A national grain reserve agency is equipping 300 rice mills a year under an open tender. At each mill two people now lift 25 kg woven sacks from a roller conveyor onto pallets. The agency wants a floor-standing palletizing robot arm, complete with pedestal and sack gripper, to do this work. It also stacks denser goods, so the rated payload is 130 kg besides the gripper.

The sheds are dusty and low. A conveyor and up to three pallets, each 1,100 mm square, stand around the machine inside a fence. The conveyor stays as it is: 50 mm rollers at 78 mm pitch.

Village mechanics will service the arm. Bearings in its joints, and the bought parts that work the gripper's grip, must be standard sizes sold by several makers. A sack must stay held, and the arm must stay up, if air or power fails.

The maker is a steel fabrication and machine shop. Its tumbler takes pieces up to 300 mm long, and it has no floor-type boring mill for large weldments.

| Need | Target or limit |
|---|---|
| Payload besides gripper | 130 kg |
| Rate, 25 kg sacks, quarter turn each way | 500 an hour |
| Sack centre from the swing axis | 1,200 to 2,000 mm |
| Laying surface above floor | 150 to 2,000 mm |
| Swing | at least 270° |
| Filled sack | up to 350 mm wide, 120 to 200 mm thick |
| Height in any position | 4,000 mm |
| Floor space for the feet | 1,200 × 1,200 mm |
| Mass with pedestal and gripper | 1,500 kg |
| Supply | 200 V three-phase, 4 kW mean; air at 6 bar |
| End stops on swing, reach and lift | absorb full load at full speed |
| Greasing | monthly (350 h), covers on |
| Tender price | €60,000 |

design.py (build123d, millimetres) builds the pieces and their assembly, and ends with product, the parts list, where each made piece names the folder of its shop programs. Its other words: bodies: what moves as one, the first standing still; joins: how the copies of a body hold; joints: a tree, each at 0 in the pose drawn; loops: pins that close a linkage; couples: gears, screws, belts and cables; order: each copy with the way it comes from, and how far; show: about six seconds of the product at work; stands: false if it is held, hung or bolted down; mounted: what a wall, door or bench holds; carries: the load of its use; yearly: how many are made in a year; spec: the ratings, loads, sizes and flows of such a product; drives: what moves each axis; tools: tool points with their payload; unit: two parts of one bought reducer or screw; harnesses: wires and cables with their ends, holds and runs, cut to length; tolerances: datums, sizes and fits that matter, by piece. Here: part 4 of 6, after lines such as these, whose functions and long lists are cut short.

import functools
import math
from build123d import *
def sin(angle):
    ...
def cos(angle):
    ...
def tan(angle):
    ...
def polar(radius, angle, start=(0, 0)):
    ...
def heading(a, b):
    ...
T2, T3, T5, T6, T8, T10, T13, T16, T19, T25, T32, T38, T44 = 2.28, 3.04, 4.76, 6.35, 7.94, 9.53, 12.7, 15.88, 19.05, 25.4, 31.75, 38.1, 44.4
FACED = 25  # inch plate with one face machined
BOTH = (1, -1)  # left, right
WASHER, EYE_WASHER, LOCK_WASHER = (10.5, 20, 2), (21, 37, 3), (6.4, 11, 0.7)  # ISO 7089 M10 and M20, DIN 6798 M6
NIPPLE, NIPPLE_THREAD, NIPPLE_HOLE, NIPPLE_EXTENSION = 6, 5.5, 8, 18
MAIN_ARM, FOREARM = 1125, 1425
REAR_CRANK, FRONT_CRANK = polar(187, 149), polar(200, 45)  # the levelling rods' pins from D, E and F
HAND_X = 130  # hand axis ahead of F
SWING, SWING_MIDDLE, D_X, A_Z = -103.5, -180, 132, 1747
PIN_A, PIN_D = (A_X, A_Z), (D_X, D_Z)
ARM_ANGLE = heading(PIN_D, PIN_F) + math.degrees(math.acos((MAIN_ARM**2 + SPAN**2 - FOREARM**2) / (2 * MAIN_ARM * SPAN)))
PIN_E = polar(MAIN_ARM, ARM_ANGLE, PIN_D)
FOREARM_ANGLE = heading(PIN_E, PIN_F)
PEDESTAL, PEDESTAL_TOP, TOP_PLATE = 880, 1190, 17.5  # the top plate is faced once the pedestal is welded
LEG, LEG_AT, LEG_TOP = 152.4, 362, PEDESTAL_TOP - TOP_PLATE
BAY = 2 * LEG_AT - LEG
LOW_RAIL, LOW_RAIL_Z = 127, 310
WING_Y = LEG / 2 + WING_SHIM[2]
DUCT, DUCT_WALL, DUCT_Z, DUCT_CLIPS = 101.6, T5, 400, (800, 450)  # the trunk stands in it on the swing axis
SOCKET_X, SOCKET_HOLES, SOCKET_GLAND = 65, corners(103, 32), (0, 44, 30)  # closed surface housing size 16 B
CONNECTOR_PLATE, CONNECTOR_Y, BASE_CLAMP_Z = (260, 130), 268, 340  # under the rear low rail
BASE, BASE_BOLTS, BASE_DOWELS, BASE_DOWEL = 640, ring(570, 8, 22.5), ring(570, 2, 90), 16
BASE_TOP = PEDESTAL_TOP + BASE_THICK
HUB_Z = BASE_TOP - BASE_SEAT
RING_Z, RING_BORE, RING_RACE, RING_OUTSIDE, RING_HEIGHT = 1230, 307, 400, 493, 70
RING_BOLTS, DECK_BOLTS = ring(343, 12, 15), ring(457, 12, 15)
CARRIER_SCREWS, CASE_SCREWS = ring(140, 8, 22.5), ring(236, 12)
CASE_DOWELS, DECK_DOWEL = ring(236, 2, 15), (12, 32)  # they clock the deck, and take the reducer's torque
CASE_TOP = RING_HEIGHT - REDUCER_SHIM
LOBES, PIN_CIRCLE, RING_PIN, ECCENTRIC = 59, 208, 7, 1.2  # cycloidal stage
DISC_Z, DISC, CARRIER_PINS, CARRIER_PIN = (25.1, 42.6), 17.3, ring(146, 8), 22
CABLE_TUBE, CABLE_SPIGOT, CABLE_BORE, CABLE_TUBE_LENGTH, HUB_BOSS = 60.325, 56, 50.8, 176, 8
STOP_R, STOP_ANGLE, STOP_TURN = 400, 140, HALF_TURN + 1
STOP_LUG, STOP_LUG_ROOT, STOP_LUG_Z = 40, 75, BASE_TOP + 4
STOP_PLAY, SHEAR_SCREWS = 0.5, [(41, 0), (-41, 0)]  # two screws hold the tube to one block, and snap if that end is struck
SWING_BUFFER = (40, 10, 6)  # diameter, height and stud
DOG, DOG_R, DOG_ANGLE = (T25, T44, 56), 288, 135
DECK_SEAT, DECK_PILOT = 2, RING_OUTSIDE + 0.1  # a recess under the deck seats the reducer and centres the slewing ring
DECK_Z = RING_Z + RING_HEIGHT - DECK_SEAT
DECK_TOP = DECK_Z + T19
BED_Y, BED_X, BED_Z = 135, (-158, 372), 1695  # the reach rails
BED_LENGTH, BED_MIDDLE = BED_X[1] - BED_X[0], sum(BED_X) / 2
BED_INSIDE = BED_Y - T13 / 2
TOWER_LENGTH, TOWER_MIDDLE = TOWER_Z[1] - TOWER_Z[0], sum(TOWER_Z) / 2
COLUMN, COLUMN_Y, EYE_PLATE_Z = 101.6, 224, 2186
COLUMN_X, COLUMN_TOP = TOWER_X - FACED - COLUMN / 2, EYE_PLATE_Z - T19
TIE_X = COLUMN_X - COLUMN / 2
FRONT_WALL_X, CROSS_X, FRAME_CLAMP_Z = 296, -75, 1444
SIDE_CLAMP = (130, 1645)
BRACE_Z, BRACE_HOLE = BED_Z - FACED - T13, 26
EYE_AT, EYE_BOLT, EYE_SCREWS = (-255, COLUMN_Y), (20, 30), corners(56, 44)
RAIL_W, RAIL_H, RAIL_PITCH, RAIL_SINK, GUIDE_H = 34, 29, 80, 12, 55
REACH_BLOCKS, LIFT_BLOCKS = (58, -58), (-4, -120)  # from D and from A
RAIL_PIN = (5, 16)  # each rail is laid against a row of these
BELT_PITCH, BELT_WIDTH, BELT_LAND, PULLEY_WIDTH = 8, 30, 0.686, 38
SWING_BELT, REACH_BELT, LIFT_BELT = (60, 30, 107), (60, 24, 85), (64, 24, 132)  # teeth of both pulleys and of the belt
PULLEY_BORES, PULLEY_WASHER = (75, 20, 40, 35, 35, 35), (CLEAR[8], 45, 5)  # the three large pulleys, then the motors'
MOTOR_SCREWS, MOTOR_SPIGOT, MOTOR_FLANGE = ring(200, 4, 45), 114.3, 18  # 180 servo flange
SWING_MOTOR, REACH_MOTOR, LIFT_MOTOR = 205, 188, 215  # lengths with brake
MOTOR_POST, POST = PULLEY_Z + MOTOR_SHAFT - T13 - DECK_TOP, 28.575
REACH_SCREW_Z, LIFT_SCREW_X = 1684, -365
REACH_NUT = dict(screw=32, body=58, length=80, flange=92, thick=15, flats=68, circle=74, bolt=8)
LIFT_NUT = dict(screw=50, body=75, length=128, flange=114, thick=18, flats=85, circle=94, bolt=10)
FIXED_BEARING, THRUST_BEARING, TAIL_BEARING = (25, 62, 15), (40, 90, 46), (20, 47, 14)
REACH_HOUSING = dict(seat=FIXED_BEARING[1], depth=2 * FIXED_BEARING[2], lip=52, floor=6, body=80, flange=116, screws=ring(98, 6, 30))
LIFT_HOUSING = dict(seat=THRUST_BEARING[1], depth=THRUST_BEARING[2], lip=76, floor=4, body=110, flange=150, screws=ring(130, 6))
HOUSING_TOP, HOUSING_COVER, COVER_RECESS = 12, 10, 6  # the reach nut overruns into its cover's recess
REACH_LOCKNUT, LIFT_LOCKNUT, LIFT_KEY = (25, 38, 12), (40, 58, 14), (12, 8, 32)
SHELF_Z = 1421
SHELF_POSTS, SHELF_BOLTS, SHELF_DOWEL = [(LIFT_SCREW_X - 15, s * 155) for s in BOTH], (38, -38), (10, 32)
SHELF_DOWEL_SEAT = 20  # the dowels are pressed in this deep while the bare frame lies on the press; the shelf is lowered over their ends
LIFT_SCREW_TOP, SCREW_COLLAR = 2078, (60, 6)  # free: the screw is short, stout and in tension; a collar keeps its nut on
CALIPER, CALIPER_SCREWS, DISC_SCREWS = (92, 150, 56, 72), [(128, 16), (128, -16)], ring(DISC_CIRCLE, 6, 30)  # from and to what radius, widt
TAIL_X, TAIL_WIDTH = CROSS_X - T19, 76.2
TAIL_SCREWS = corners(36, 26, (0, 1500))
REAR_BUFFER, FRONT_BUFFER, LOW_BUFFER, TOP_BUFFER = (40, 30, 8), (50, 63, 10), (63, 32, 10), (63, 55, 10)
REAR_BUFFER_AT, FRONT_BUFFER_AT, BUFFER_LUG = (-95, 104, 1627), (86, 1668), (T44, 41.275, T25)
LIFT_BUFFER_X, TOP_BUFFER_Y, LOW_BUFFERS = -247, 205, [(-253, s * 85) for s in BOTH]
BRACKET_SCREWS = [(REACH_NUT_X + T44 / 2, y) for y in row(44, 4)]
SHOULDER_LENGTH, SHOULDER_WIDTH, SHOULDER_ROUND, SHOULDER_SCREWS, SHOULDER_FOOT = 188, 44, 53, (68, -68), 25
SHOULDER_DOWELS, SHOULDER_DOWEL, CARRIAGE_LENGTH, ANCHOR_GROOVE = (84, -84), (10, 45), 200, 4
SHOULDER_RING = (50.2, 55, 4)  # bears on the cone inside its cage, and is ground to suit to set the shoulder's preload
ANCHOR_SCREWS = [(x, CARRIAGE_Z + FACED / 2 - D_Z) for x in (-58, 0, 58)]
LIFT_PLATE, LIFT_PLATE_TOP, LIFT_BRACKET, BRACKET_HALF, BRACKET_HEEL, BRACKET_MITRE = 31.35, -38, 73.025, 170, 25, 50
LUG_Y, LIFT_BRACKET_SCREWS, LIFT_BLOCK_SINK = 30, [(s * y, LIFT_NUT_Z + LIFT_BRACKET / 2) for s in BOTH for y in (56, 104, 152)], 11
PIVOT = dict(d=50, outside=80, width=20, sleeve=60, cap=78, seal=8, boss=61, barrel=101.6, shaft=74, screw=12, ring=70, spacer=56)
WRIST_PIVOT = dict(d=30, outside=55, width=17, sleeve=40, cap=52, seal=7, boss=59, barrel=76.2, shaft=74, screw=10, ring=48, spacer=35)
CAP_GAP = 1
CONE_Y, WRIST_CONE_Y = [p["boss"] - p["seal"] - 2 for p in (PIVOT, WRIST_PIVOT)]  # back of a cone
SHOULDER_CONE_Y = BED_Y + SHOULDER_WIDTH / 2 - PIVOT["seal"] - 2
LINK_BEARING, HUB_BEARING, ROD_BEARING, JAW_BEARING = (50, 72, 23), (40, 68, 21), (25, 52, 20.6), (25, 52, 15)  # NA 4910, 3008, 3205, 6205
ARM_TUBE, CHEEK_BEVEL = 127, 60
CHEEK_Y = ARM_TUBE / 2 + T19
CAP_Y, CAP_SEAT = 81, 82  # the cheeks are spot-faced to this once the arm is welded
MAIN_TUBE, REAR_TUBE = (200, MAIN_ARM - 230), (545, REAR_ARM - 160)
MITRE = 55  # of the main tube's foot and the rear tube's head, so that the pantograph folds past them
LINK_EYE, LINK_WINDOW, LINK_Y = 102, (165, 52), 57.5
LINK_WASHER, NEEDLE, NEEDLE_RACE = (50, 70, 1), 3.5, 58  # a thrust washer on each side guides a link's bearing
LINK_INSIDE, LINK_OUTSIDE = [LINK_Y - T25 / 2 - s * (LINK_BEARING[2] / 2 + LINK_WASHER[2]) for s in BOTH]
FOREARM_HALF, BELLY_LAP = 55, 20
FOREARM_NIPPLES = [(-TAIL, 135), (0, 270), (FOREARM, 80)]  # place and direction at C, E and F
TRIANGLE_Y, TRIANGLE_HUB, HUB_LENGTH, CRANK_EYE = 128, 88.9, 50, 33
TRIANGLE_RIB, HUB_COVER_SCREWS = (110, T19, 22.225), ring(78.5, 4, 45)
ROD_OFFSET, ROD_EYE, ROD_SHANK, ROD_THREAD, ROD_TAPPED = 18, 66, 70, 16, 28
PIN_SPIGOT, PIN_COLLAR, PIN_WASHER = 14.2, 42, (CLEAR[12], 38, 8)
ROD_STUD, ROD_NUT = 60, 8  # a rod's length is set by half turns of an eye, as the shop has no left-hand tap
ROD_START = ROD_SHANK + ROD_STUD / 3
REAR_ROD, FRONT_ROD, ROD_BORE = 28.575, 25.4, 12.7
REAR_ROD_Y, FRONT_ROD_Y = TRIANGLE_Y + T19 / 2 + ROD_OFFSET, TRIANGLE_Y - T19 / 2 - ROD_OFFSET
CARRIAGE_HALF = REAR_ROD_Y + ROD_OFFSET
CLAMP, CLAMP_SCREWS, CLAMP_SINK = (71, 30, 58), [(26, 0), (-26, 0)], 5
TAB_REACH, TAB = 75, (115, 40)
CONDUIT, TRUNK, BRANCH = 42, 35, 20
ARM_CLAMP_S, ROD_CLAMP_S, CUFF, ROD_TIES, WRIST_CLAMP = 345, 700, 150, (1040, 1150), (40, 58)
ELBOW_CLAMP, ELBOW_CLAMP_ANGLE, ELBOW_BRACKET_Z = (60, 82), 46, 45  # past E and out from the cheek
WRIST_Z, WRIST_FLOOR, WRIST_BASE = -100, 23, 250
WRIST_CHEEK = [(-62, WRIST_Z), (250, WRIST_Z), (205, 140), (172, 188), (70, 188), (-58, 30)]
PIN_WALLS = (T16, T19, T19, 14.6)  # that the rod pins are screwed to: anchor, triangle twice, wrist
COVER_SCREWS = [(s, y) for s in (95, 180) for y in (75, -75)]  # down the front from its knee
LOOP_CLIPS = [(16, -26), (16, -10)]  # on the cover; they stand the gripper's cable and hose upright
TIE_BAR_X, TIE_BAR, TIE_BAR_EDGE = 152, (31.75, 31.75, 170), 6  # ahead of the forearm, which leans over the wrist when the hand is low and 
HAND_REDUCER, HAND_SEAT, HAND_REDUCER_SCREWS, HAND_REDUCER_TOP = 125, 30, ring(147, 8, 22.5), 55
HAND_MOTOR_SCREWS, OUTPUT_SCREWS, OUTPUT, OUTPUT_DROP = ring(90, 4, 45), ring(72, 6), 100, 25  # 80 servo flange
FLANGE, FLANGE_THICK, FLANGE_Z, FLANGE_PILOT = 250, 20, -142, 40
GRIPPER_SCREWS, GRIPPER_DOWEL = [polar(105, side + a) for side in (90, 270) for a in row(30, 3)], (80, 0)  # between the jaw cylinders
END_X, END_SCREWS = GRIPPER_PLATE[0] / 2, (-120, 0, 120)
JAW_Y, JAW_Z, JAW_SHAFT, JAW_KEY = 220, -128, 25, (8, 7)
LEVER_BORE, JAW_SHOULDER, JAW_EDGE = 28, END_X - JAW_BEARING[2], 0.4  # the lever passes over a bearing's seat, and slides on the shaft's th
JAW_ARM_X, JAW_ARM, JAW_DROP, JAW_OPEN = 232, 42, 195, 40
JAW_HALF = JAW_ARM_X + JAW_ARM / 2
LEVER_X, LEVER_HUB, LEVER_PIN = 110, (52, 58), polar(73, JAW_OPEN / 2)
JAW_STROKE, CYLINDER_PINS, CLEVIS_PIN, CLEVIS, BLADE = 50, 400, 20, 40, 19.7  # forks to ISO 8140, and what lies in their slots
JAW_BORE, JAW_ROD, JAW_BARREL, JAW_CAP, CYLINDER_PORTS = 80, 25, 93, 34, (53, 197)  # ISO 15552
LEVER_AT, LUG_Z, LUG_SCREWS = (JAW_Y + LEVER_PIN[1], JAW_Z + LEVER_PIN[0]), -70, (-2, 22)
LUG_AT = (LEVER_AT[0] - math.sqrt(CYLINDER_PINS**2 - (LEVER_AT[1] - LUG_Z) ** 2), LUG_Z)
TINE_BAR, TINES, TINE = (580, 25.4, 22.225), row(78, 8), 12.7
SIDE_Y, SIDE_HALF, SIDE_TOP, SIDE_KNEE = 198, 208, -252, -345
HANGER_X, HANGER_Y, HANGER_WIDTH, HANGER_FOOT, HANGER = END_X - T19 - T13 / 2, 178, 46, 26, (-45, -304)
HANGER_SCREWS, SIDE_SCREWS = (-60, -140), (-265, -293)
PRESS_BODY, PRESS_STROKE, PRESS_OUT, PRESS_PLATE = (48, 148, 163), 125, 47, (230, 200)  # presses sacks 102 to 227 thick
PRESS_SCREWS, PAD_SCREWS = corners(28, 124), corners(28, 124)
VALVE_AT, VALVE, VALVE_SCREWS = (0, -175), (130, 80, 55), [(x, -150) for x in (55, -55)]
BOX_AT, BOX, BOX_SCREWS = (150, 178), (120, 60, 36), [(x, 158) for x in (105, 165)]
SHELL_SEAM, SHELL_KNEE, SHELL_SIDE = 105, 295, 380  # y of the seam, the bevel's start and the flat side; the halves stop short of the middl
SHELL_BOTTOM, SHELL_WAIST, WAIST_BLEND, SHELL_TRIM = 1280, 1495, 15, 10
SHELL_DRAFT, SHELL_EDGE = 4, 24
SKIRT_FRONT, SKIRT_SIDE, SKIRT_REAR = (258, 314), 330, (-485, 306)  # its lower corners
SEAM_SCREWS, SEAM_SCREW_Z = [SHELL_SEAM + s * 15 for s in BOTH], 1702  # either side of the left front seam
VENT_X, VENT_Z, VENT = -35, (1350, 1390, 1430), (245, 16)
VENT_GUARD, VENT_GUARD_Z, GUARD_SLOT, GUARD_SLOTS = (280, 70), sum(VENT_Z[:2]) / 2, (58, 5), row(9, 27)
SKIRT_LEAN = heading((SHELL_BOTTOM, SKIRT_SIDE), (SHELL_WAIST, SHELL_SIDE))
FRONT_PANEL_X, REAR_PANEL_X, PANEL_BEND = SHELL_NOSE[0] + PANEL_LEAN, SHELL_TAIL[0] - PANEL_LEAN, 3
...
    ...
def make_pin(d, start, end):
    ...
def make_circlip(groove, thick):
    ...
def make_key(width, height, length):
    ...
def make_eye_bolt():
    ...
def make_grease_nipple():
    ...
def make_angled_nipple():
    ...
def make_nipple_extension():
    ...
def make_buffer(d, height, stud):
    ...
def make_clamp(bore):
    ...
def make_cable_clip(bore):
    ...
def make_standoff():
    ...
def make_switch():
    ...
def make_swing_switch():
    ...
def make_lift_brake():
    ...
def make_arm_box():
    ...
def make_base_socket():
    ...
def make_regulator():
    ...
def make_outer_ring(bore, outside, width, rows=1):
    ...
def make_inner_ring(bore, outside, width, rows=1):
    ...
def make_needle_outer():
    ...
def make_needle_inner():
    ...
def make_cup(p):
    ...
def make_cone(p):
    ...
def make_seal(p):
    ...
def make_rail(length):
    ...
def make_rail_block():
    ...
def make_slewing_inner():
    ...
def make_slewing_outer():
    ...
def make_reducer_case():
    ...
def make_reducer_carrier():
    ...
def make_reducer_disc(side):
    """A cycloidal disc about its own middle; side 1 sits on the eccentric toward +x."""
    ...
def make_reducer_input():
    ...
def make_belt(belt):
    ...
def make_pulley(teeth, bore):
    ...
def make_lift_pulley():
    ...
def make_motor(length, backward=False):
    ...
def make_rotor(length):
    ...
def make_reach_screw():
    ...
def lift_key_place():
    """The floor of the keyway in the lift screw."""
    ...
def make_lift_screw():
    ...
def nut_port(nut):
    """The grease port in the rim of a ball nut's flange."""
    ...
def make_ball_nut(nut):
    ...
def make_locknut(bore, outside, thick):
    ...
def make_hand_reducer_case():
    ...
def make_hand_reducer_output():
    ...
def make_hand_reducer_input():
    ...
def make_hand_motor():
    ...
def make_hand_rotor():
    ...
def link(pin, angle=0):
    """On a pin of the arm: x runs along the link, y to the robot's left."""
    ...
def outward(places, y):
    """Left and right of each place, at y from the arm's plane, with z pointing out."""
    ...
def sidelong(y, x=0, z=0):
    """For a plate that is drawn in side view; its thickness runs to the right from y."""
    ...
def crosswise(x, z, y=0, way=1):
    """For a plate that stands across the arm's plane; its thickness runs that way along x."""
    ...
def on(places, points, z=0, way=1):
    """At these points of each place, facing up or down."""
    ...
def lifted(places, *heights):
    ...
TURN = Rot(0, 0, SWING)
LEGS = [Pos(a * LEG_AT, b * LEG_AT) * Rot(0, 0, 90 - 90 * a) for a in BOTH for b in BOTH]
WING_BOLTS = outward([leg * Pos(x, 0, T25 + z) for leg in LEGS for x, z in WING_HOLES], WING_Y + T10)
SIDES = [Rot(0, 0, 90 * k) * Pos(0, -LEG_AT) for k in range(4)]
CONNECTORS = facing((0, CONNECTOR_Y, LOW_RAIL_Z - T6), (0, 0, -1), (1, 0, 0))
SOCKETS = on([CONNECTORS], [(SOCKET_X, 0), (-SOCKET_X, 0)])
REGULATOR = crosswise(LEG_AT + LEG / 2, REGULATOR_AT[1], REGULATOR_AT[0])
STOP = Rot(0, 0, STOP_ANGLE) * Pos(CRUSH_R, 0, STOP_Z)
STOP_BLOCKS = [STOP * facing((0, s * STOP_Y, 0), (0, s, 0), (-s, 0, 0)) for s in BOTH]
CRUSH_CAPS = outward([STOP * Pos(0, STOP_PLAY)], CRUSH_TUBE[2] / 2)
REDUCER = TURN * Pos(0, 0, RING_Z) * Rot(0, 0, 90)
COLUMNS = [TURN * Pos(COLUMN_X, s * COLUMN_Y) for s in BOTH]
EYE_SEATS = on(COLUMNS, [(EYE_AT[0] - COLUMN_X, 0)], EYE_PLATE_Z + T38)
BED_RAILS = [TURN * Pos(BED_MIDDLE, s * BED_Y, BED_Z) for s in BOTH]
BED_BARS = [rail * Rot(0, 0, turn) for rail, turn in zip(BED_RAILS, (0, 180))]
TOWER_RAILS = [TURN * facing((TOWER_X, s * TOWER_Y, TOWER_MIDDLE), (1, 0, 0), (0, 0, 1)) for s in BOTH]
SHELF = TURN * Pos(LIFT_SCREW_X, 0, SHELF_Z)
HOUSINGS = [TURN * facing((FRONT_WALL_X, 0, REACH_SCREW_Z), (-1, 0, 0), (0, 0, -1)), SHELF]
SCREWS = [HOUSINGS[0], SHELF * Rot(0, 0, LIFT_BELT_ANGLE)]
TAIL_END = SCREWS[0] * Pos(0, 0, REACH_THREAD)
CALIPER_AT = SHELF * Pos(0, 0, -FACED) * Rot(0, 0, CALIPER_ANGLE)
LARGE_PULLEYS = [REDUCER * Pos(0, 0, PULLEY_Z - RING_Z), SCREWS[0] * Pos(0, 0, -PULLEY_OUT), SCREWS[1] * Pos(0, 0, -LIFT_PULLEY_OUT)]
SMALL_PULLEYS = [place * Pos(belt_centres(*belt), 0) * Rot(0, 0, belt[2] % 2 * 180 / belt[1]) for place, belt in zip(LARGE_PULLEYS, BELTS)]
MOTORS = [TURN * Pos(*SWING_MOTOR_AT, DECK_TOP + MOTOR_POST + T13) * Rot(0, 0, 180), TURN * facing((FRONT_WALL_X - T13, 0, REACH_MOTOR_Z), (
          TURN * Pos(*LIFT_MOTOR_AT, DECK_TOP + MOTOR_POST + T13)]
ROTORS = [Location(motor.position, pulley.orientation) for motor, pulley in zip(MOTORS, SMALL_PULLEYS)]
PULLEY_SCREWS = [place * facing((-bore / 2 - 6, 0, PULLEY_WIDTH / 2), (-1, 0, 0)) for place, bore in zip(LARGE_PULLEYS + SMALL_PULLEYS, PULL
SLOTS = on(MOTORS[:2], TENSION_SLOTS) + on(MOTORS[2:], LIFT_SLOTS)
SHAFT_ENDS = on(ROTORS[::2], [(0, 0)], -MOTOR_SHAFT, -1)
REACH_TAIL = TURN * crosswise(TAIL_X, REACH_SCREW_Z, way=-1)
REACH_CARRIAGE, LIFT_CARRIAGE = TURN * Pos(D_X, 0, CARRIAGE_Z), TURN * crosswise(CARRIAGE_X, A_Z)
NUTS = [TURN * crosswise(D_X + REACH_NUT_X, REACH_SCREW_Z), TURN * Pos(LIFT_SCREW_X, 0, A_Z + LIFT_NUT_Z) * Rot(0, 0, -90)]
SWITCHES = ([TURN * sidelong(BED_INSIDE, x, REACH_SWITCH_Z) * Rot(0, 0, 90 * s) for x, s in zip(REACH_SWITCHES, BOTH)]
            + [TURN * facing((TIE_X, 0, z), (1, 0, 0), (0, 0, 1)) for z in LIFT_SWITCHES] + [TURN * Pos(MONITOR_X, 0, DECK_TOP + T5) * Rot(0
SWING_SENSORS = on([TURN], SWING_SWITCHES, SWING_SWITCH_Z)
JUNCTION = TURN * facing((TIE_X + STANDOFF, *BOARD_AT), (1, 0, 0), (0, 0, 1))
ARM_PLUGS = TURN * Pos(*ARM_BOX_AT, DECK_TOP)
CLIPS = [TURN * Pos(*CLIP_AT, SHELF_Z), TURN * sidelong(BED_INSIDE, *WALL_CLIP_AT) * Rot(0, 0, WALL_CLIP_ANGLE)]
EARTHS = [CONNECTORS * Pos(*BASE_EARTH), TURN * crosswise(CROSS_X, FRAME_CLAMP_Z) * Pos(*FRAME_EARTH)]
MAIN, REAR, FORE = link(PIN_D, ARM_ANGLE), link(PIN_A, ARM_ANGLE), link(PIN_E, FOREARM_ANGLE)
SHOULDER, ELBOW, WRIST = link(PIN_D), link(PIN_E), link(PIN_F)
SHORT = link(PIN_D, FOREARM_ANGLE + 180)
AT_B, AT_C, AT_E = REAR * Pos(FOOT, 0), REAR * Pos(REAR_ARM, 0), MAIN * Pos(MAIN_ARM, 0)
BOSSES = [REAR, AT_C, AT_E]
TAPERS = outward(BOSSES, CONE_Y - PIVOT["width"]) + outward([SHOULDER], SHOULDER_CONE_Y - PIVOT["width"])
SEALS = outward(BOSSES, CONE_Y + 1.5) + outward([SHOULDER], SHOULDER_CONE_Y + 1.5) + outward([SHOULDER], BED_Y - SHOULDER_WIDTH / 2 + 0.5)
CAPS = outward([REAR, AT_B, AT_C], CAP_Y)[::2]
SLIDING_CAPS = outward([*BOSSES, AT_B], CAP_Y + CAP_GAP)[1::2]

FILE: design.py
WRIST_CAPS = [outward([WRIST], CHEEK_Y)[0], outward([WRIST], CHEEK_Y + CAP_GAP)[1]]
SHOULDER_BLOCKS = [SHOULDER * facing((0, s * (BED_Y - SHOULDER_WIDTH / 2), 0), (0, s, 0), (-s, 0, 0)) for s in BOTH]
# The bosses at A, C, E and F, y toward the grease hole; then the nipples of these, of the shoulder, and of the reach and lift blocks
BARRELS = [place * sidelong(0, x) * Rot(0, 0, angle - 90) for place, x, angle in [(link(PIN_A), 0, 90), *[(FORE, *at) for at in FOREARM_NIPPLES]]]
BARREL_PORTS = [barrel * facing((0, p["barrel"] / 2, 0), (0, 1, 0)) for barrel, p in zip(BARRELS, (PIVOT, PIVOT, PIVOT, WRIST_PIVOT))]
NIPPLES = (BARREL_PORTS[:1] + lifted(BARREL_PORTS[1:], NIPPLE_EXTENSION) + [block * shoulder_port() for block in SHOULDER_BLOCKS]
           + on([REACH_CARRIAGE], reach_block_ports(), FACED) + on([LIFT_CARRIAGE], lift_block_ports(), LIFT_PLATE))
NUT_NIPPLES = [NUTS[0] * nut_port(REACH_NUT), NUTS[1] * nut_port(LIFT_NUT) * Rot(0, 0, -90)]
LINK_BEARINGS = outward([SHOULDER, AT_B], LINK_INSIDE + LINK_WASHER[2])
HUB = outward([ELBOW], TRIANGLE_Y)[0]
HUB_BEARINGS = lifted([HUB], -HUB_LENGTH / 2, HUB_LENGTH / 2 - HUB_BEARING[2])
TRIANGLE_RIBS = [outward([link(PIN_E, heading((0, 0), crank)) * Pos(TRIANGLE_HUB / 2, 0)], TRIANGLE_Y)[0] * Rot(turn, 0, 0) * Pos(0, 0, T19 / 2)
                 for crank, turn in ((FRONT_CRANK, 0), (REAR_CRANK, 180))]
RODS = [SHOULDER * Pos(REAR_CRANK[0], REAR_ROD_Y, REAR_CRANK[1]) * Rot(0, -ARM_ANGLE, 0), ELBOW * Pos(FRONT_CRANK[0], FRONT_ROD_Y, FRONT_CRANK[1]) * Rot(0, -FOREARM_ANGLE, 0)]
EYES = [rod * facing((x, 0, 0), (0, -s, 0), (s, 0, 0)) for rod, length in zip(RODS, (MAIN_ARM, FOREARM)) for x, s in zip((0, length), BOTH)]

PIN_BACKS = [eye * facing((0, 0, -ROD_OFFSET - wall), (0, 0, -1), (1, 0, 0)) for eye, wall in zip(EYES, PIN_WALLS)]
WRIST_SEAL_Y = WRIST_PIVOT["boss"] - WRIST_PIVOT["seal"] - 0.5
WRIST_TAPERS = outward([WRIST], WRIST_SEAL_Y - 1.5 - WRIST_PIVOT["width"])
BELLY = FORE * Pos(forearm_belly()[0][0], 0, forearm_belly()[0][1]) * Rot(0, -heading(*forearm_belly()), 0) * Pos(math.dist(*forearm_belly()) / 2, 0)
HAND, COVER = WRIST * Pos(HAND_X, 0, WRIST_Z), WRIST * cover_place()
TIE = WRIST * Pos(TIE_BAR_X, 0, WRIST_CHEEK[3][1])
CLIPS += [COVER * facing((*at, T2), (0, 0, 1), (-s, 0, 0)) for at, s in zip(LOOP_CLIPS, BOTH)]
CLIPS += [TURN * Pos(*DECK_CLIP_AT, DECK_TOP) * Rot(0, 0, 90), *[facing((DUCT / 2, 0, z), (1, 0, 0), (0, 0, -1)) for z in DUCT_CLIPS]]
CLIPS += [TURN * sidelong(BED_INSIDE, *WALL_LEAD_CLIP), *[TURN * facing((TIE_X, *at), (1, 0, 0), (0, 0, 1)) for at in TIE_LEAD_CLIPS]]

# Hose clamps: base, frame, bed wall, main arm, front rod, wrist, elbow
CLAMP_AXIS = T8 + CLAMP[2] / 2
ELBOW_BRACKET = AT_E * facing((0, -CHEEK_Y, ELBOW_BRACKET_Z + T8), (0, 0, -1), (1, 0, 0))
TABS = [facing((0, -CLAMP_AXIS, BASE_CLAMP_Z), (0, 1, 0), (1, 0, 0)), TURN * facing((0, -CLAMP_AXIS, FRAME_CLAMP_Z), (0, 1, 0), (1, 0, 0)),
        TURN * facing((SIDE_CLAMP[0], -BED_Y - T13 / 2 - TAB_REACH, SIDE_CLAMP[1]), (-1, 0, 0), (0, -1, 0)),
        MAIN * facing((ARM_CLAMP_S, -ARM_TUBE / 2, TAB_REACH - TAB[0] / 2), (0, -1, 0), (0, 0, 1)),
        RODS[1] * facing((ROD_CLAMP_S, T8 / 2, FRONT_ROD / 2 + TAB_REACH), (0, -1, 0), (0, 0, 1)), COVER * facing((*WRIST_CLAMP, T2 + TAB_REACH), (1, 0, 0), (0, 0, 1))]
CLAMPS = lifted([*TABS, ELBOW_BRACKET * Pos(*ELBOW_CLAMP) * Rot(0, 0, ELBOW_CLAMP_ANGLE - 90)], T8)

GRIPPER = Pos((WRIST * Pos(HAND_X, 0, FLANGE_Z)).position)
HALVES = [GRIPPER, GRIPPER * Rot(0, 0, 180)]
JAWS = [half * Pos(0, JAW_Y, JAW_Z) for half in HALVES]
JAW_ENDS = [jaw * facing((0, 0, 0), (s, 0, 0), (0, 0, 1)) for jaw in JAWS for s in BOTH]
CYLINDERS = [half * crosswise(LEVER_X, LUG_Z, LUG_AT[0]) * Rot(0, 0, heading(LUG_AT, LEVER_AT)) for half in HALVES]
CHECK_VALVES = [cylinder * facing((CYLINDER_PORTS[0], -JAW_BARREL / 2, 0), (0, -1, 0), (1, 0, 0)) for cylinder in CYLINDERS]
CLEVIS_PINS = [cylinder * Pos(x, 0) for cylinder in CYLINDERS for x in (0, CYLINDER_PINS)]
TINE_BARS = lifted(JAWS, -JAW_DROP)
HANGERS = [half * crosswise(s * HANGER_X - T13 / 2, 0) for half in HALVES for s in BOTH]
SIDE_PLATES = [half * facing((0, SIDE_Y + T6, SIDE_KNEE), (0, -1, 0), (0, 0, 1)) for half in HALVES]
PRESS_AT = GRIPPER * facing((0, 0, -T13), (0, 0, -1), (1, 0, 0))
PAD_AT = PRESS_AT * Pos(0, 0, PRESS_BODY[2] + 16 + PRESS_OUT)
VALVES = GRIPPER * Pos(*VALVE_AT, -T13)
SHELL_STUDS = outward([link((COLUMN_X, z)) for z in COLUMN_STUDS], COLUMN_Y + COLUMN / 2)
VENT_GUARDS = [TURN * facing((VENT_X, s * (SKIRT_SIDE + (VENT_GUARD_Z - SHELL_BOTTOM) * tan(SKIRT_LEAN)), VENT_GUARD_Z), (0, -s * cos(SKIRT_LEAN), sin(SKIRT_LEAN)), (1, 0, 0)) for s in BOTH]
SKINS = [TURN * facing((x - s * SKIN, 0, SHELL_WAIST + SKIN * tan(fold[2] / 2)), (s, 0, 0), (0, 0, 1)) for x, s, fold in zip((FRONT_PANEL_X, REAR_PANEL_X), BOTH, (front_fold(), rear_fold()))]
PANELS = [skin * Pos(T2 * tan(fold[2] / 2), 0, -T2) for skin, fold in zip(SKINS, (front_fold(), rear_fold()))]
FRONT_SKIN = SKINS[0] * Pos(0, (SEAMS[0] - SEAMS[1]) / 2)
PANEL_STUDS = on([TURN * crosswise(FRONT_WALL_X + T19, 0)], FRONT_STUDS) + on([TURN * crosswise(TIE_X - T10, 0, way=-1)], REAR_STUDS)

# Socket cap screws, class 10.9, all set with medium thread locker: thread, length and places
CAP_SCREWS = {
    "Socket screw": (4, 12, on(SOCKETS, SOCKET_HOLES, 5)),
    "Earth screw": (6, 10, lifted(EARTHS, LOCK_WASHER[2] + 1)),
    "Regulator screw": (6, 10, on([REGULATOR], CLAMP_SCREWS, T8 + 4)),
    "Ring bolt": (16, 80, on([Pos()], RING_BOLTS, RING_Z + RING_HEIGHT - 27)),
    "Carrier screw": (12, 40, on([TURN], CARRIER_SCREWS, HUB_Z - HUB_BOSS, -1)),
    "Shear screw": (5, 50, on(STOP_BLOCKS[:1], SHEAR_SCREWS, T38)),
    "Deck bolt": (16, 45, on([TURN], DECK_BOLTS, DECK_TOP)),
    "Case screw": (12, 40, on([TURN], CASE_SCREWS, DECK_TOP)),
    "Bed rail screw": (8, 35, on(BED_RAILS, rail_holes(BED_LENGTH), RAIL_H - RAIL_SINK)),
    "Tower rail screw": (8, 35, on(TOWER_RAILS, rail_holes(TOWER_LENGTH), RAIL_H - RAIL_SINK)),
    "Eye plate screw": (16, 40, on(COLUMNS, EYE_SCREWS, EYE_PLATE_Z + T38 - 17)),
    "Post bolt": (10, 35, lifted(SLOTS[:4] + SLOTS[8:], WASHER[2])),
    "Tension screw": (10, 30, lifted(SLOTS[4:8], WASHER[2])),
    "Motor screw": (12, 30, on(MOTORS, MOTOR_SCREWS, MOTOR_FLANGE)),
    "Shelf bolt": (12, 45, on([TURN], shelf_bolts(), SHELF_Z)),
    "Housing screw": (8, 35, [p for place, h in zip(HOUSINGS, (REACH_HOUSING, LIFT_HOUSING)) for p in on([place], h["screws"], HOUSING_TOP + HOUSING_COVER)]),
    "Reach tail screw": (8, 20, on([REACH_TAIL * Pos(0, -REACH_SCREW_Z)], TAIL_SCREWS, T19 - 9)),
    "Disc screw": (8, 50, on(LARGE_PULLEYS[2:], DISC_SCREWS, 0, -1)),
    "Caliper screw": (8, 40, on([CALIPER_AT], CALIPER_SCREWS, FACED)),
    "Box screw": (6, 55, on([ARM_PLUGS], ARM_BOX_SCREWS, ARM_BOX[2] - 7)),
    "Column screw": (8, 120, on(SHELL_STUDS, [(0, 0)], -COLUMN, -1)),
    "Panel screw": (6, 30, on(PANEL_STUDS[:4], [(0, 0)], -T19, -1)),
    "Rear panel screw": (6, 20, on(PANEL_STUDS[4:], [(0, 0)], -T10, -1)),
    "Switch screw": (4, 12, on(SWITCHES[:4], SWITCH_HOLES, 5)),
    "Monitor screw": (4, 16, on(SWITCHES[4:], SWITCH_HOLES, 5)),
    "Board screw": (3, 6, on([JUNCTION], BOARD_HOLES, BOARD[2])),
    "Clip screw": (6, 12, on(CLIPS, [(0, CLIP_SCREW)], 2.5)),
    "Clamp screw": (6, 60, on(CLAMPS, CLAMP_SCREWS, CLAMP[2] - CLAMP_SINK)),
    "Reach block screw": (8, 25, on([REACH_CARRIAGE], reach_block_holes(), FACED - 9)),
    "Bracket screw": (12, 35, on([REACH_CARRIAGE], BRACKET_SCREWS, FACED - 13)),
    "Reach nut screw": (8, 25, on(NUTS[:1], nut_holes(REACH_NUT), 9 - REACH_NUT["thick"], -1)),
    "Shoulder screw": (12, 45, on([REACH_CARRIAGE], [(x, s * BED_Y) for s in BOTH for x in SHOULDER_SCREWS], FACED + SHOULDER_FOOT)),
    "Anchor screw": (12, 30, outward([SHOULDER * Pos(x, 0, z) for x, z in ANCHOR_SCREWS], CARRIAGE_HALF + T16)[::2]),
    "Lift block screw": (8, 30, on([LIFT_CARRIAGE], lift_block_holes(), LIFT_PLATE - LIFT_BLOCK_SINK)),
    "Lift bracket screw": (16, 55, on([LIFT_CARRIAGE], LIFT_BRACKET_SCREWS, LIFT_PLATE)),
    "Lift nut screw": (10, 30, on(NUTS[1:], nut_holes(LIFT_NUT), 11 - LIFT_NUT["thick"], -1)),
    "Pivot screw": (12, 30, CAPS + SLIDING_CAPS),
    "Shoulder cap screw": (12, 25, outward([SHOULDER], SHOULDER_CONE_Y + 12)),
    "Trunnion screw": (12, 110, lifted([HUB], HUB_LENGTH / 2 + 8)),
    "Hub cover screw": (5, 10, on([HUB], HUB_COVER_SCREWS, HUB_LENGTH / 2 + T2)),
    "Rod pin screw": (12, 25, lifted(PIN_BACKS, PIN_WASHER[2])),
    "Wrist cap screw": (10, 25, WRIST_CAPS),
    "Hand reducer screw": (8, 25, on([HAND], HAND_REDUCER_SCREWS, -12, -1)),
    "Hand motor screw": (6, 20, on([HAND], HAND_MOTOR_SCREWS, HAND_REDUCER_TOP + 8)),
    "Tie bar screw": (8, 35, on([TIE], [(0, y) for _, y in COVER_SCREWS[:2]], TIE_BAR[1] - 9)),
    "Flange screw": (8, 20, on([GRIPPER], OUTPUT_SCREWS, 9, -1)),
    "Gripper screw": (10, 30, on([GRIPPER], GRIPPER_SCREWS, -T13, -1)),
    "End plate screw": (8, 30, on([GRIPPER], end_screws())),
    "Lug screw": (10, 30, on([GRIPPER], lug_screws())),
    "Press screw": (6, 16, on([GRIPPER], PRESS_SCREWS, -7)),
    "Valve screw": (6, 60, on([GRIPPER], VALVE_SCREWS, 6 - T13 - VALVE[2], -1)),
    "Sensor screw": (6, 40, on([GRIPPER], BOX_SCREWS, BOX[2] - 7)),
    "Hanger screw": (10, 30, [p for k, hanger in enumerate(HANGERS) for p in on([hanger], [(HANGER_Y, z) for z in HANGER_SCREWS], k % 2 * T13, -BOTH[k % 2])]),
    "Jaw end screw": (8, 16, lifted(JAW_ENDS, JAW_HALF + 5)),
    "Tine bar screw": (10, 40, on(TINE_BARS, [(s * JAW_ARM_X, 0) for s in BOTH], -TINE_BAR[2] / 2, -1)),
}
BUTTON_SCREWS = {
    "Shell screw": (6, 30, on([TURN], shell_blocks(), DECK_Z - SHELL_BLOCK[1] - SHELL_WASHER[2], -1)),
    "Pulley end screw": (8, 16, lifted(SHAFT_ENDS, PULLEY_WASHER[2])),
    "Cover screw": (6, 12, on([COVER], COVER_SCREWS, T2)),
    "Seam screw": (4, 10, [TURN * crosswise(FRONT_PANEL_X - max(0, y - 3.5 - SHELL_SEAM) * tan(SHELL_DRAFT), SEAM_SCREW_Z, y) for y in SEAM_SCREWS]),
    "Pad screw": (6, 16, on([PAD_AT], PAD_SCREWS, T6)),
}
SUNK_SCREWS = {
    "Collar screw": (8, 25, lifted(SCREWS[1:], LIFT_SCREW_TOP - SHELF_Z + SCREW_COLLAR[1])),
    "Side plate screw": (6, 20, on(SIDE_PLATES, side_screws(), T6)),
}
ALL_SCREWS = CAP_SCREWS | BUTTON_SCREWS | SUNK_SCREWS


def placed(places, piece):
    return [place * piece for place in places]


def screws(name):
    d, length, places = ALL_SCREWS[name]
    return placed(places, (make_cap_screw if name in CAP_SCREWS else make_button_screw if name in BUTTON_SCREWS else make_sunk_screw)(d, length))


if __name__ == "__main__":
    assembly = Compound(children=[
        Pos(0, 0, LEG_TOP) * make_top_plate(),  # Top plate-1
        *placed(lifted(LEGS, T25), make_leg()),  # Leg
        *placed(lifted(WING_BOLTS[::2], -T10 - WING_Y - LEG / 2), make_leg_sleeve()),  # Leg sleeve
        *placed([side * facing((-BAY / 2, 0, LEG_TOP - LEG / 2), (1, 0, 0), (0, 0, -1)) for side in SIDES], make_beam()),  # Beam
        *placed([side * facing((-BAY / 2, 0, LOW_RAIL_Z + LOW_RAIL / 2), (1, 0, 0), (0, 1, 0)) for side in SIDES], make_low_rail()),  # Low rail
        *placed([side * facing((-s * BAY / 2, -55 - s * T10 / 2, LEG_TOP - LEG), (0, s, 0), (s, 0, 0)) for side in SIDES for s in BOTH], make_gusset()),  # Gusset
        *placed(LEGS, make_foot_plate()),  # Foot plate
        *placed([leg * sidelong(y, z=T25) for leg in LEGS for y in (WING_Y + T10, -WING_Y)], make_foot_wing()),  # Foot wing
        *placed([leg * sidelong(y, z=T25) for leg in LEGS for y in (WING_Y, -LEG / 2)], make_wing_shim()),  # Wing shim
        *placed(WING_BOLTS[::2], make_hex_bolt(16, 200)),  # Wing bolt
        *placed(WING_BOLTS[1::2], make_nut(16)),  # Wing nut
        CONNECTORS * Pos(0, 0, -T6) * make_connector_plate(),  # Connector plate-1
        crosswise(-TAB_REACH - T10, LOW_RAIL_Z) * make_cable_post(),  # Cable post-1
        Pos(0, 0, DUCT_Z) * make_cable_duct(),  # Cable duct-1
        *placed(SOCKETS, make_base_socket()),  # Base socket
        *placed(EARTHS, make_washer(*LOCK_WASHER)),  # Earth lock washer
        *placed([*TABS, REGULATOR], make_clamp_tab()),  # Clamp tab
        REGULATOR * Pos(0, 0, T8) * make_regulator(),  # Air regulator-1
        Pos(0, 0, PEDESTAL_TOP) * make_base_plate(),  # Base plate-1
        *placed(on([Pos()], BASE_BOLTS, BASE_TOP), make_hex_bolt(20, 50)),  # Base bolt
        *placed(on([Pos()], BASE_DOWELS, LEG_TOP), make_pin(BASE_DOWEL, 0, 40)),  # Base dowel
        Pos(0, 0, HUB_Z) * make_base_hub(),  # Base hub-1
        Pos(0, 0, HUB_Z - HUB_BOSS) * make_cable_tube(),  # Cable tube-1
        *placed(STOP_BLOCKS, make_stop_block()),  # Stop block
        STOP * sidelong(STOP_PLAY) * make_crush_tube(),  # Crush tube-1
        *placed(CRUSH_CAPS, make_crush_cap()),  # Crush cap
        *placed(lifted(CRUSH_CAPS, T13), make_buffer(*SWING_BUFFER)),  # Swing buffer
        Rot(0, 0, DOG_ANGLE) * Pos(DOG_R, 0, BASE_TOP) * make_switch_dog(),  # Switch dog-1
        Pos(0, 0, RING_Z) * make_slewing_inner(),  # Slewing inner ring-1
        TURN * Pos(0, 0, RING_Z) * make_slewing_outer(),  # Slewing outer ring-1
        REDUCER * make_reducer_case(),  # Swing reducer case-1
        REDUCER * make_reducer_carrier(),  # Swing reducer carrier-1
        REDUCER * make_reducer_input(),  # Swing reducer input-1
        REDUCER * Pos(ECCENTRIC, 0, DISC_Z[0]) * make_reducer_disc(1),  # Lower cycloid disc-1
        REDUCER * Pos(-ECCENTRIC, 0, DISC_Z[1]) * make_reducer_disc(-1),  # Upper cycloid disc-1
        TURN * Pos(0, 0, RING_Z + CASE_TOP) * make_reducer_shim(),  # Reducer shim-1
        *placed(on([TURN], CASE_DOWELS, DECK_Z + DECK_SEAT - DECK_DOWEL[1] / 2), make_pin(DECK_DOWEL[0], 0, DECK_DOWEL[1])),  # Deck dowel
        TURN * Pos(0, 0, DECK_Z) * make_deck(),  # Deck-1
        TURN * Pos(*polar(STOP_R, STOP_ANGLE), STOP_LUG_Z) * make_stop_lug(),  # Stop lug-1
        *placed(SWING_SENSORS, make_swing_switch()),  # Swing switch
        *placed([TURN * sidelong(s * BED_Y + T13 / 2, z=DECK_TOP) for s in BOTH], make_bed_wall()),  # Bed wall
        *placed([TURN * crosswise(REAR_BUFFER_AT[0] - (1 + s) * T25 / 2, REAR_BUFFER_AT[2], s * BED_INSIDE, s) for s in BOTH], make_buffer_lug()),  # Buffer lug
        *placed(lifted(BED_BARS, -FACED), make_bed_bar()),  # Bed bar
        TURN * crosswise(FRONT_WALL_X, REACH_SCREW_Z) * make_front_wall(),  # Front wall-1
        TURN * crosswise(TAIL_X, FRAME_CLAMP_Z) * make_cross_plate(),  # Cross plate-1
        *placed(lifted(COLUMNS, DECK_TOP), make_column()),  # Column
        *placed(lifted(COLUMNS, COLUMN_TOP), make_column_cap()),  # Column cap
        *placed(lifted(TOWER_RAILS, -FACED), make_tower_bar()),  # Tower bar
        TURN * crosswise(TIE_X - T10, DECK_TOP) * make_tie_plate(),  # Tie plate-1
        *placed([TURN * facing((0, 0, BRACE_Z + (1 - s) * T13 / 2), (0, 0, s), (1, 0, 0)) for s in BOTH], make_tower_brace()),  # Tower brace
        *placed(SHELL_STUDS, make_column_stud()),  # Column stud
        *placed(PANEL_STUDS[:4], make_front_stud()),  # Front stud
        *placed(PANEL_STUDS[4:], make_rear_stud()),  # Rear stud
        *placed(lifted(COLUMNS, EYE_PLATE_Z), make_eye_plate()),  # Eye plate
        *placed(EYE_SEATS, make_washer(*EYE_WASHER)),  # Eye washer
        *placed(lifted(EYE_SEATS, EYE_WASHER[2]), make_eye_bolt()),  # Eye bolt
        *placed(BED_RAILS, make_rail(BED_LENGTH)),  # Reach rail
        *placed(TOWER_RAILS, make_rail(TOWER_LENGTH)),  # Lift rail
        *placed(on(BED_BARS, rail_pins(BED_LENGTH), -11) + on(TOWER_RAILS, rail_pins(TOWER_LENGTH), -11), make_pin(RAIL_PIN[0], 0, RAIL_PIN[1])),  # Rail pin
        *placed([rail * Pos(D_X + x - BED_MIDDLE, 0) * Rot(0, 0, turn) for rail in BED_RAILS for x, turn in zip(REACH_BLOCKS, (0, 180))], make_rail_block()),  # Reach block
        *placed(on(TOWER_RAILS, [(A_Z + z - TOWER_MIDDLE, 0) for z in LIFT_BLOCKS]), make_rail_block()),  # Lift block
        *placed(on([TURN], motor_posts(), DECK_TOP + MOTOR_POST, -1), make_motor_post()),  # Motor post
        *placed(lifted(MOTORS[:2], -T13), make_tension_plate()),  # Tension plate
        MOTORS[2] * Pos(0, 0, -T13) * make_lift_motor_plate(),  # Lift motor plate-1
        *placed(SLOTS, make_washer(*WASHER)),  # Tension washer
        MOTORS[0] * make_motor(SWING_MOTOR),  # Swing motor-1
        MOTORS[1] * make_motor(REACH_MOTOR, backward=True),  # Reach motor-1
        MOTORS[2] * make_motor(LIFT_MOTOR),  # Lift motor-1
        ROTORS[0] * make_rotor(SWING_MOTOR),  # Swing rotor-1
        ROTORS[1] * make_rotor(REACH_MOTOR),  # Reach rotor-1
        ROTORS[2] * make_rotor(LIFT_MOTOR),  # Lift rotor-1
        LARGE_PULLEYS[0] * make_pulley(SWING_BELT[0], 75),  # Reducer pulley-1
        SMALL_PULLEYS[0] * make_pulley(SWING_BELT[1], 35),  # Swing motor pulley-1
        LARGE_PULLEYS[1] * make_pulley(REACH_BELT[0], 20),  # Reach pulley-1
        LARGE_PULLEYS[2] * make_lift_pulley(),  # Lift pulley-1
        *placed(SMALL_PULLEYS[1:], make_pulley(REACH_BELT[1], 35)),  # Motor pulley
        *placed(PULLEY_SCREWS, make_set_screw(6, 6)),  # Pulley set screw
        *placed(SHAFT_ENDS, make_pulley_washer()),  # Pulley washer
        LARGE_PULLEYS[2] * Pos(0, 0, PULLEY_WIDTH) * make_brake_disc(),  # Brake disc-1
        *placed(on(LARGE_PULLEYS[2:], DISC_SCREWS, PULLEY_WIDTH + T5), make_nut(8)),  # Disc nut
        CALIPER_AT * make_lift_brake(),  # Lift brake-1
        LARGE_PULLEYS[0] * Pos(0, 0, 4) * make_belt(SWING_BELT),  # Swing belt-1

        LARGE_PULLEYS[1] * Pos(0, 0, 4) * make_belt(REACH_BELT),  # Reach belt-1
        LARGE_PULLEYS[2] * Pos(0, 0, 4) * make_belt(LIFT_BELT),  # Lift belt-1
        *placed(on([TURN], SHELF_POSTS, DECK_TOP), make_shelf_post()),  # Shelf post
        SHELF * Pos(0, 0, -FACED) * make_screw_shelf(),  # Screw shelf-1
        *placed(on([TURN], SHELF_POSTS, SHELF_Z - FACED - SHELF_DOWEL_SEAT), make_pin(SHELF_DOWEL[0], 0, SHELF_DOWEL[1])),  # Shelf dowel
        HOUSINGS[0] * make_bearing_housing(),  # Bearing housing-1
        HOUSINGS[0] * Pos(0, 0, HOUSING_TOP) * make_bearing_cover(),  # Bearing cover-1
        *placed(lifted(HOUSINGS[:1], -18, -3), make_outer_ring(*FIXED_BEARING)),  # Fixed bearing outer
        *placed(lifted(HOUSINGS[:1], -18, -3), make_inner_ring(*FIXED_BEARING)),  # Fixed bearing inner
        SCREWS[0] * Pos(0, 0, -30) * make_locknut(*REACH_LOCKNUT),  # Locknut-1
        SHELF * make_thrust_housing(),  # Thrust housing-1
        SHELF * Pos(0, 0, HOUSING_TOP) * make_thrust_cover(),  # Thrust cover-1
        SHELF * Pos(0, 0, HOUSING_TOP - THRUST_BEARING[2]) * make_outer_ring(*THRUST_BEARING, 2),  # Thrust bearing outer-1
        SHELF * Pos(0, 0, HOUSING_TOP - THRUST_BEARING[2]) * make_inner_ring(*THRUST_BEARING, 2),  # Thrust bearing inner-1
        LARGE_PULLEYS[2] * Pos(0, 0, -LIFT_LOCKNUT[2]) * make_locknut(*LIFT_LOCKNUT),  # Lift locknut-1
        SCREWS[1] * lift_key_place() * make_key(*LIFT_KEY),  # Lift key-1
        SCREWS[0] * make_reach_screw(),  # Reach ball screw-1
        SCREWS[1] * make_lift_screw(),  # Lift ball screw-1
        SCREWS[1] * Pos(0, 0, LIFT_SCREW_TOP - SHELF_Z) * make_screw_collar(),  # Screw collar-1
        NUTS[0] * make_ball_nut(REACH_NUT),  # Reach ball nut-1
        NUTS[1] * make_ball_nut(LIFT_NUT),  # Lift ball nut-1
        *placed(NUT_NIPPLES, make_angled_nipple()),  # Angled nipple
        *placed(NIPPLES, make_grease_nipple()),  # Grease nipple
        *placed(BARREL_PORTS[1:], make_nipple_extension()),  # Nipple extension
        REACH_TAIL * make_reach_tail_housing(),  # Reach tail housing-1
        TAIL_END * make_outer_ring(*TAIL_BEARING),  # Tail bearing outer-1
        TAIL_END * make_inner_ring(*TAIL_BEARING),  # Tail bearing inner-1
        TAIL_END * Pos(0, 0, TAIL_BEARING[2]) * make_circlip(19, 1.2),  # Tail circlip-1
        *placed([TURN * crosswise(REAR_BUFFER_AT[0], REAR_BUFFER_AT[2], s * REAR_BUFFER_AT[1]) for s in BOTH], make_buffer(*REAR_BUFFER)),  # Slide buffer
        *placed([TURN * crosswise(FRONT_WALL_X, FRONT_BUFFER_AT[1], s * FRONT_BUFFER_AT[0], -1) for s in BOTH], make_buffer(*FRONT_BUFFER)),  # Long buffer
        *placed(on([TURN], LOW_BUFFERS, SHELF_Z), make_buffer(*LOW_BUFFER)),  # Low buffer
        *placed(on([TURN], [(LIFT_BUFFER_X, s * TOP_BUFFER_Y) for s in BOTH], EYE_PLATE_Z, -1), make_buffer(*TOP_BUFFER)),  # Top buffer
        *placed(SWITCHES[:4], make_switch()),  # Overtravel switch
        SWITCHES[4] * make_switch(),  # Belt monitor-1
        SWITCHES[4] * Pos(0, 0, -T5) * make_monitor_pad(),  # Monitor pad-1
        *placed(on([JUNCTION], BOARD_HOLES, -STANDOFF), make_standoff()),  # Standoff
        JUNCTION * make_junction_board(),  # Junction board-1
        ARM_PLUGS * make_arm_box(),  # Arm junction box-1
        *placed([CLIPS[0], CLIPS[1], CLIPS[3]], make_cable_clip(BUNDLE_CLIP)),  # Bundle clip
        *placed([CLIPS[2], *CLIPS[5:7]], make_cable_clip(CLIP)),  # Cable clip
        *placed([CLIPS[4], *CLIPS[7:]], make_cable_clip(LEAD_CLIP)),  # Lead clip
        *placed(on(CLIPS[2:4], [(0, CLIP_SCREW)], -T2, -1), make_nut(6)),  # Clip nut
        REACH_CARRIAGE * make_reach_carriage(),  # Reach carriage-1
        NUTS[0] * make_reach_nut_bracket(),  # Reach nut bracket-1
        *placed(SHOULDER_BLOCKS, make_shoulder_block()),  # Shoulder block
        *placed(on([REACH_CARRIAGE], [(x, s * BED_Y) for s in BOTH for x in SHOULDER_DOWELS], 4), make_pin(SHOULDER_DOWEL[0], 0, SHOULDER_DOWEL[1])),  # Shoulder dowel
        SHOULDER * sidelong(CARRIAGE_HALF + T16) * make_rod_anchor(),  # Rod anchor-1
        LIFT_CARRIAGE * make_lift_carriage(),  # Lift carriage-1
        *placed([TURN * sidelong(s * LUG_Y + T13 / 2, *PIN_A) for s in BOTH], make_lift_lug()),  # Lift lug
        NUTS[1] * make_lift_nut_bracket(),  # Lift nut bracket-1
        *placed(BARRELS[:3], make_pivot_boss()),  # Pivot boss
        *placed(TAPERS, make_cup(PIVOT)),  # Pivot bearing cup
        *placed(TAPERS, make_cone(PIVOT)),  # Pivot bearing cone
        *placed(SEALS, make_seal(PIVOT)),  # Pivot seal
        *placed(outward([REAR, AT_B, AT_C, AT_E], 0)[::2], make_pivot_shaft()),  # Pivot shaft
        *placed(outward(BOSSES, 0)[::2], make_cone_spacer()),  # Cone spacer
        *placed(outward(BOSSES, CONE_Y)[::2], make_cheek_ring()),  # Cheek ring
        *placed(CAPS, make_pivot_cap()),  # Pivot cap
        *placed(SLIDING_CAPS[:3], make_sliding_cap()),  # Sliding cap
        SLIDING_CAPS[3] * make_link_cap(),  # Link cap-1
        outward([SHOULDER], 0)[0] * make_shoulder_shaft(),  # Shoulder shaft-1
        *placed(outward([SHOULDER], CAP_Y), make_shoulder_sleeve()),  # Shoulder sleeve
        *placed(lifted(TAPERS[-2:], -SHOULDER_RING[2]), make_shoulder_ring()),  # Shoulder ring
        *placed(outward([SHOULDER], SHOULDER_CONE_Y + 12), make_shoulder_cap()),  # Shoulder cap
        MAIN * Pos(MAIN_TUBE[1], 0) * Rot(0, 180, 0) * crosswise(0, 0) * make_main_arm_tube(),  # Main arm tube-1
        REAR * crosswise(REAR_TUBE[0], 0) * make_rear_arm_tube(),  # Rear arm tube-1
        *placed([MAIN * crosswise(MAIN_TUBE[1], 0), REAR * crosswise(REAR_TUBE[0], 0, way=-1)], make_tube_lid()),  # Tube lid
        *placed([end * crosswise(0, 0) * Rot(MITRE, 0, 0) for end in (MAIN * Pos(MAIN_TUBE[0], 0) * Rot(0, 180, 0), REAR * Pos(REAR_TUBE[1], 0))], make_mitre_lid()),  # Mitre lid
        *placed(outward([MAIN, AT_E * Rot(0, 180, 0)], ARM_TUBE / 2), make_main_cheek()),  # Main cheek
        *placed(outward([REAR], ARM_TUBE / 2), make_foot_cheek()),  # Foot cheek
        *placed(outward([AT_C * Rot(0, 180, 0)], ARM_TUBE / 2), make_head_cheek()),  # Head cheek
        ELBOW_BRACKET * make_elbow_bracket(),  # Elbow bracket-1
        *placed(outward([SHORT], LINK_Y - T25), make_short_link()),  # Short link
        *placed(LINK_BEARINGS, make_needle_outer()),  # Link bearing outer
        *placed(LINK_BEARINGS, make_needle_inner()),  # Link bearing inner
        *placed(lifted(LINK_BEARINGS, -LINK_WASHER[2], LINK_BEARING[2]), make_washer(*LINK_WASHER)),  # Link washer
        outward([AT_B], LINK_OUTSIDE)[0] * make_link_ring(),  # Link ring-1
        *placed(outward([SHOULDER, AT_B], -LINK_INSIDE)[::2], make_link_spacer()),  # Link spacer
        *placed([FORE * sidelong(y) for y in (FOREARM_HALF, T5 - FOREARM_HALF)], make_forearm_side()),  # Forearm side
        FORE * sidelong(0) * make_forearm_back(),  # Forearm back-1
        BELLY * make_forearm_belly(),  # Forearm belly-1
        BARRELS[3] * make_wrist_boss(),  # Wrist boss-1
        outward([ELBOW], CAP_Y)[0] * make_elbow_trunnion(),  # Elbow trunnion-1
        ELBOW * sidelong(TRIANGLE_Y + T19 / 2) * make_triangle(),  # Triangle-1
        HUB * make_triangle_hub(),  # Triangle hub-1
        *placed(TRIANGLE_RIBS, make_triangle_rib()),  # Triangle rib
        HUB * Pos(0, 0, HUB_LENGTH / 2) * make_hub_cover(),  # Hub cover-1
        *placed(HUB_BEARINGS, make_outer_ring(*HUB_BEARING, 2)),  # Hub bearing outer
        *placed(HUB_BEARINGS, make_inner_ring(*HUB_BEARING, 2)),  # Hub bearing inner
        HUB_BEARINGS[0] * Pos(0, 0, HUB_BEARING[2]) * make_hub_spacer(),  # Hub spacer-1
        HUB * Pos(0, 0, HUB_LENGTH / 2) * make_trunnion_washer(),  # Trunnion washer-1
        RODS[0] * crosswise(ROD_START, 0) * make_rear_rod(),  # Rear rod-1
        RODS[1] * crosswise(ROD_START, 0) * make_front_rod(),  # Front rod-1
        *placed(lifted(EYES, -FACED / 2), make_rod_eye()),  # Rod eye
        *placed([eye * crosswise(ROD_START + ROD_STUD / 3, 0) for eye in EYES], make_pin(ROD_THREAD, -ROD_STUD, 0)),  # Rod stud
        *placed([eye * crosswise(x, 0) for eye in EYES for x in (ROD_SHANK, ROD_START - ROD_NUT)], make_nut(ROD_THREAD, ROD_NUT)),  # Rod nut
        *placed(lifted(EYES, -ROD_BEARING[2] / 2), make_outer_ring(*ROD_BEARING, 2)),  # Rod bearing outer
        *placed(lifted(EYES, -ROD_BEARING[2] / 2), make_inner_ring(*ROD_BEARING, 2)),  # Rod bearing inner
        *placed(lifted(EYES, -ROD_OFFSET), make_rod_pin()),  # Rod pin
        *placed(PIN_BACKS, make_rod_pin_washer()),  # Rod pin washer
        *placed(lifted(EYES, ROD_BEARING[2] / 2), make_circlip(23.9, 1.2)),  # Rod circlip
        *placed(CLAMPS[:2], make_clamp(TRUNK)),  # Trunk clamp
        *placed(CLAMPS[2::3], make_clamp(BRANCH)),  # Branch clamp
        *placed([CLAMPS[3], CLAMPS[4], CLAMPS[6]], make_clamp(CONDUIT)),  # Conduit clamp
        WRIST * make_wrist_body(),  # Wrist body-1
        *placed(WRIST_TAPERS, make_cup(WRIST_PIVOT)),  # Wrist bearing cup
        *placed(WRIST_TAPERS, make_cone(WRIST_PIVOT)),  # Wrist bearing cone
        *placed(outward([WRIST], WRIST_SEAL_Y), make_seal(WRIST_PIVOT)),  # Wrist seal
        WRIST * sidelong(0) * make_wrist_shaft(),  # Wrist shaft-1
        WRIST * sidelong(0) * make_wrist_spacer(),  # Wrist spacer-1
        outward([WRIST], WRIST_CONE_Y)[0] * make_wrist_ring(),  # Wrist ring-1
        WRIST_CAPS[0] * make_wrist_cap(),  # Wrist cap-1
        WRIST_CAPS[1] * make_wrist_sliding_cap(),  # Wrist sliding cap-1
        COVER * make_wrist_cover(),  # Wrist cover-1
        TIE * make_tie_bar(),  # Tie bar-1
        HAND * make_hand_reducer_case(),  # Hand reducer case-1
        HAND * make_hand_reducer_input(),  # Hand reducer input-1
        Pos(HAND.position) * make_hand_reducer_output(),  # Hand reducer output-1
        HAND * Pos(0, 0, HAND_REDUCER_TOP) * make_hand_motor(),  # Hand motor-1
        HAND * Pos(0, 0, HAND_REDUCER_TOP) * make_hand_rotor(),  # Hand rotor-1
        GRIPPER * make_tool_flange(),  # Tool flange-1
        GRIPPER * Pos(*GRIPPER_DOWEL, -10) * make_pin(10, 0, 24),  # Flange dowel-1
        GRIPPER * Pos(0, 0, -T13) * make_gripper_plate(),  # Gripper plate-1
        *placed([half * crosswise(END_X - T19, -T13) for half in HALVES], make_end_plate()),  # End plate
        *placed(lifted(JAW_ENDS, JAW_SHOULDER), make_outer_ring(*JAW_BEARING)),  # Jaw bearing outer
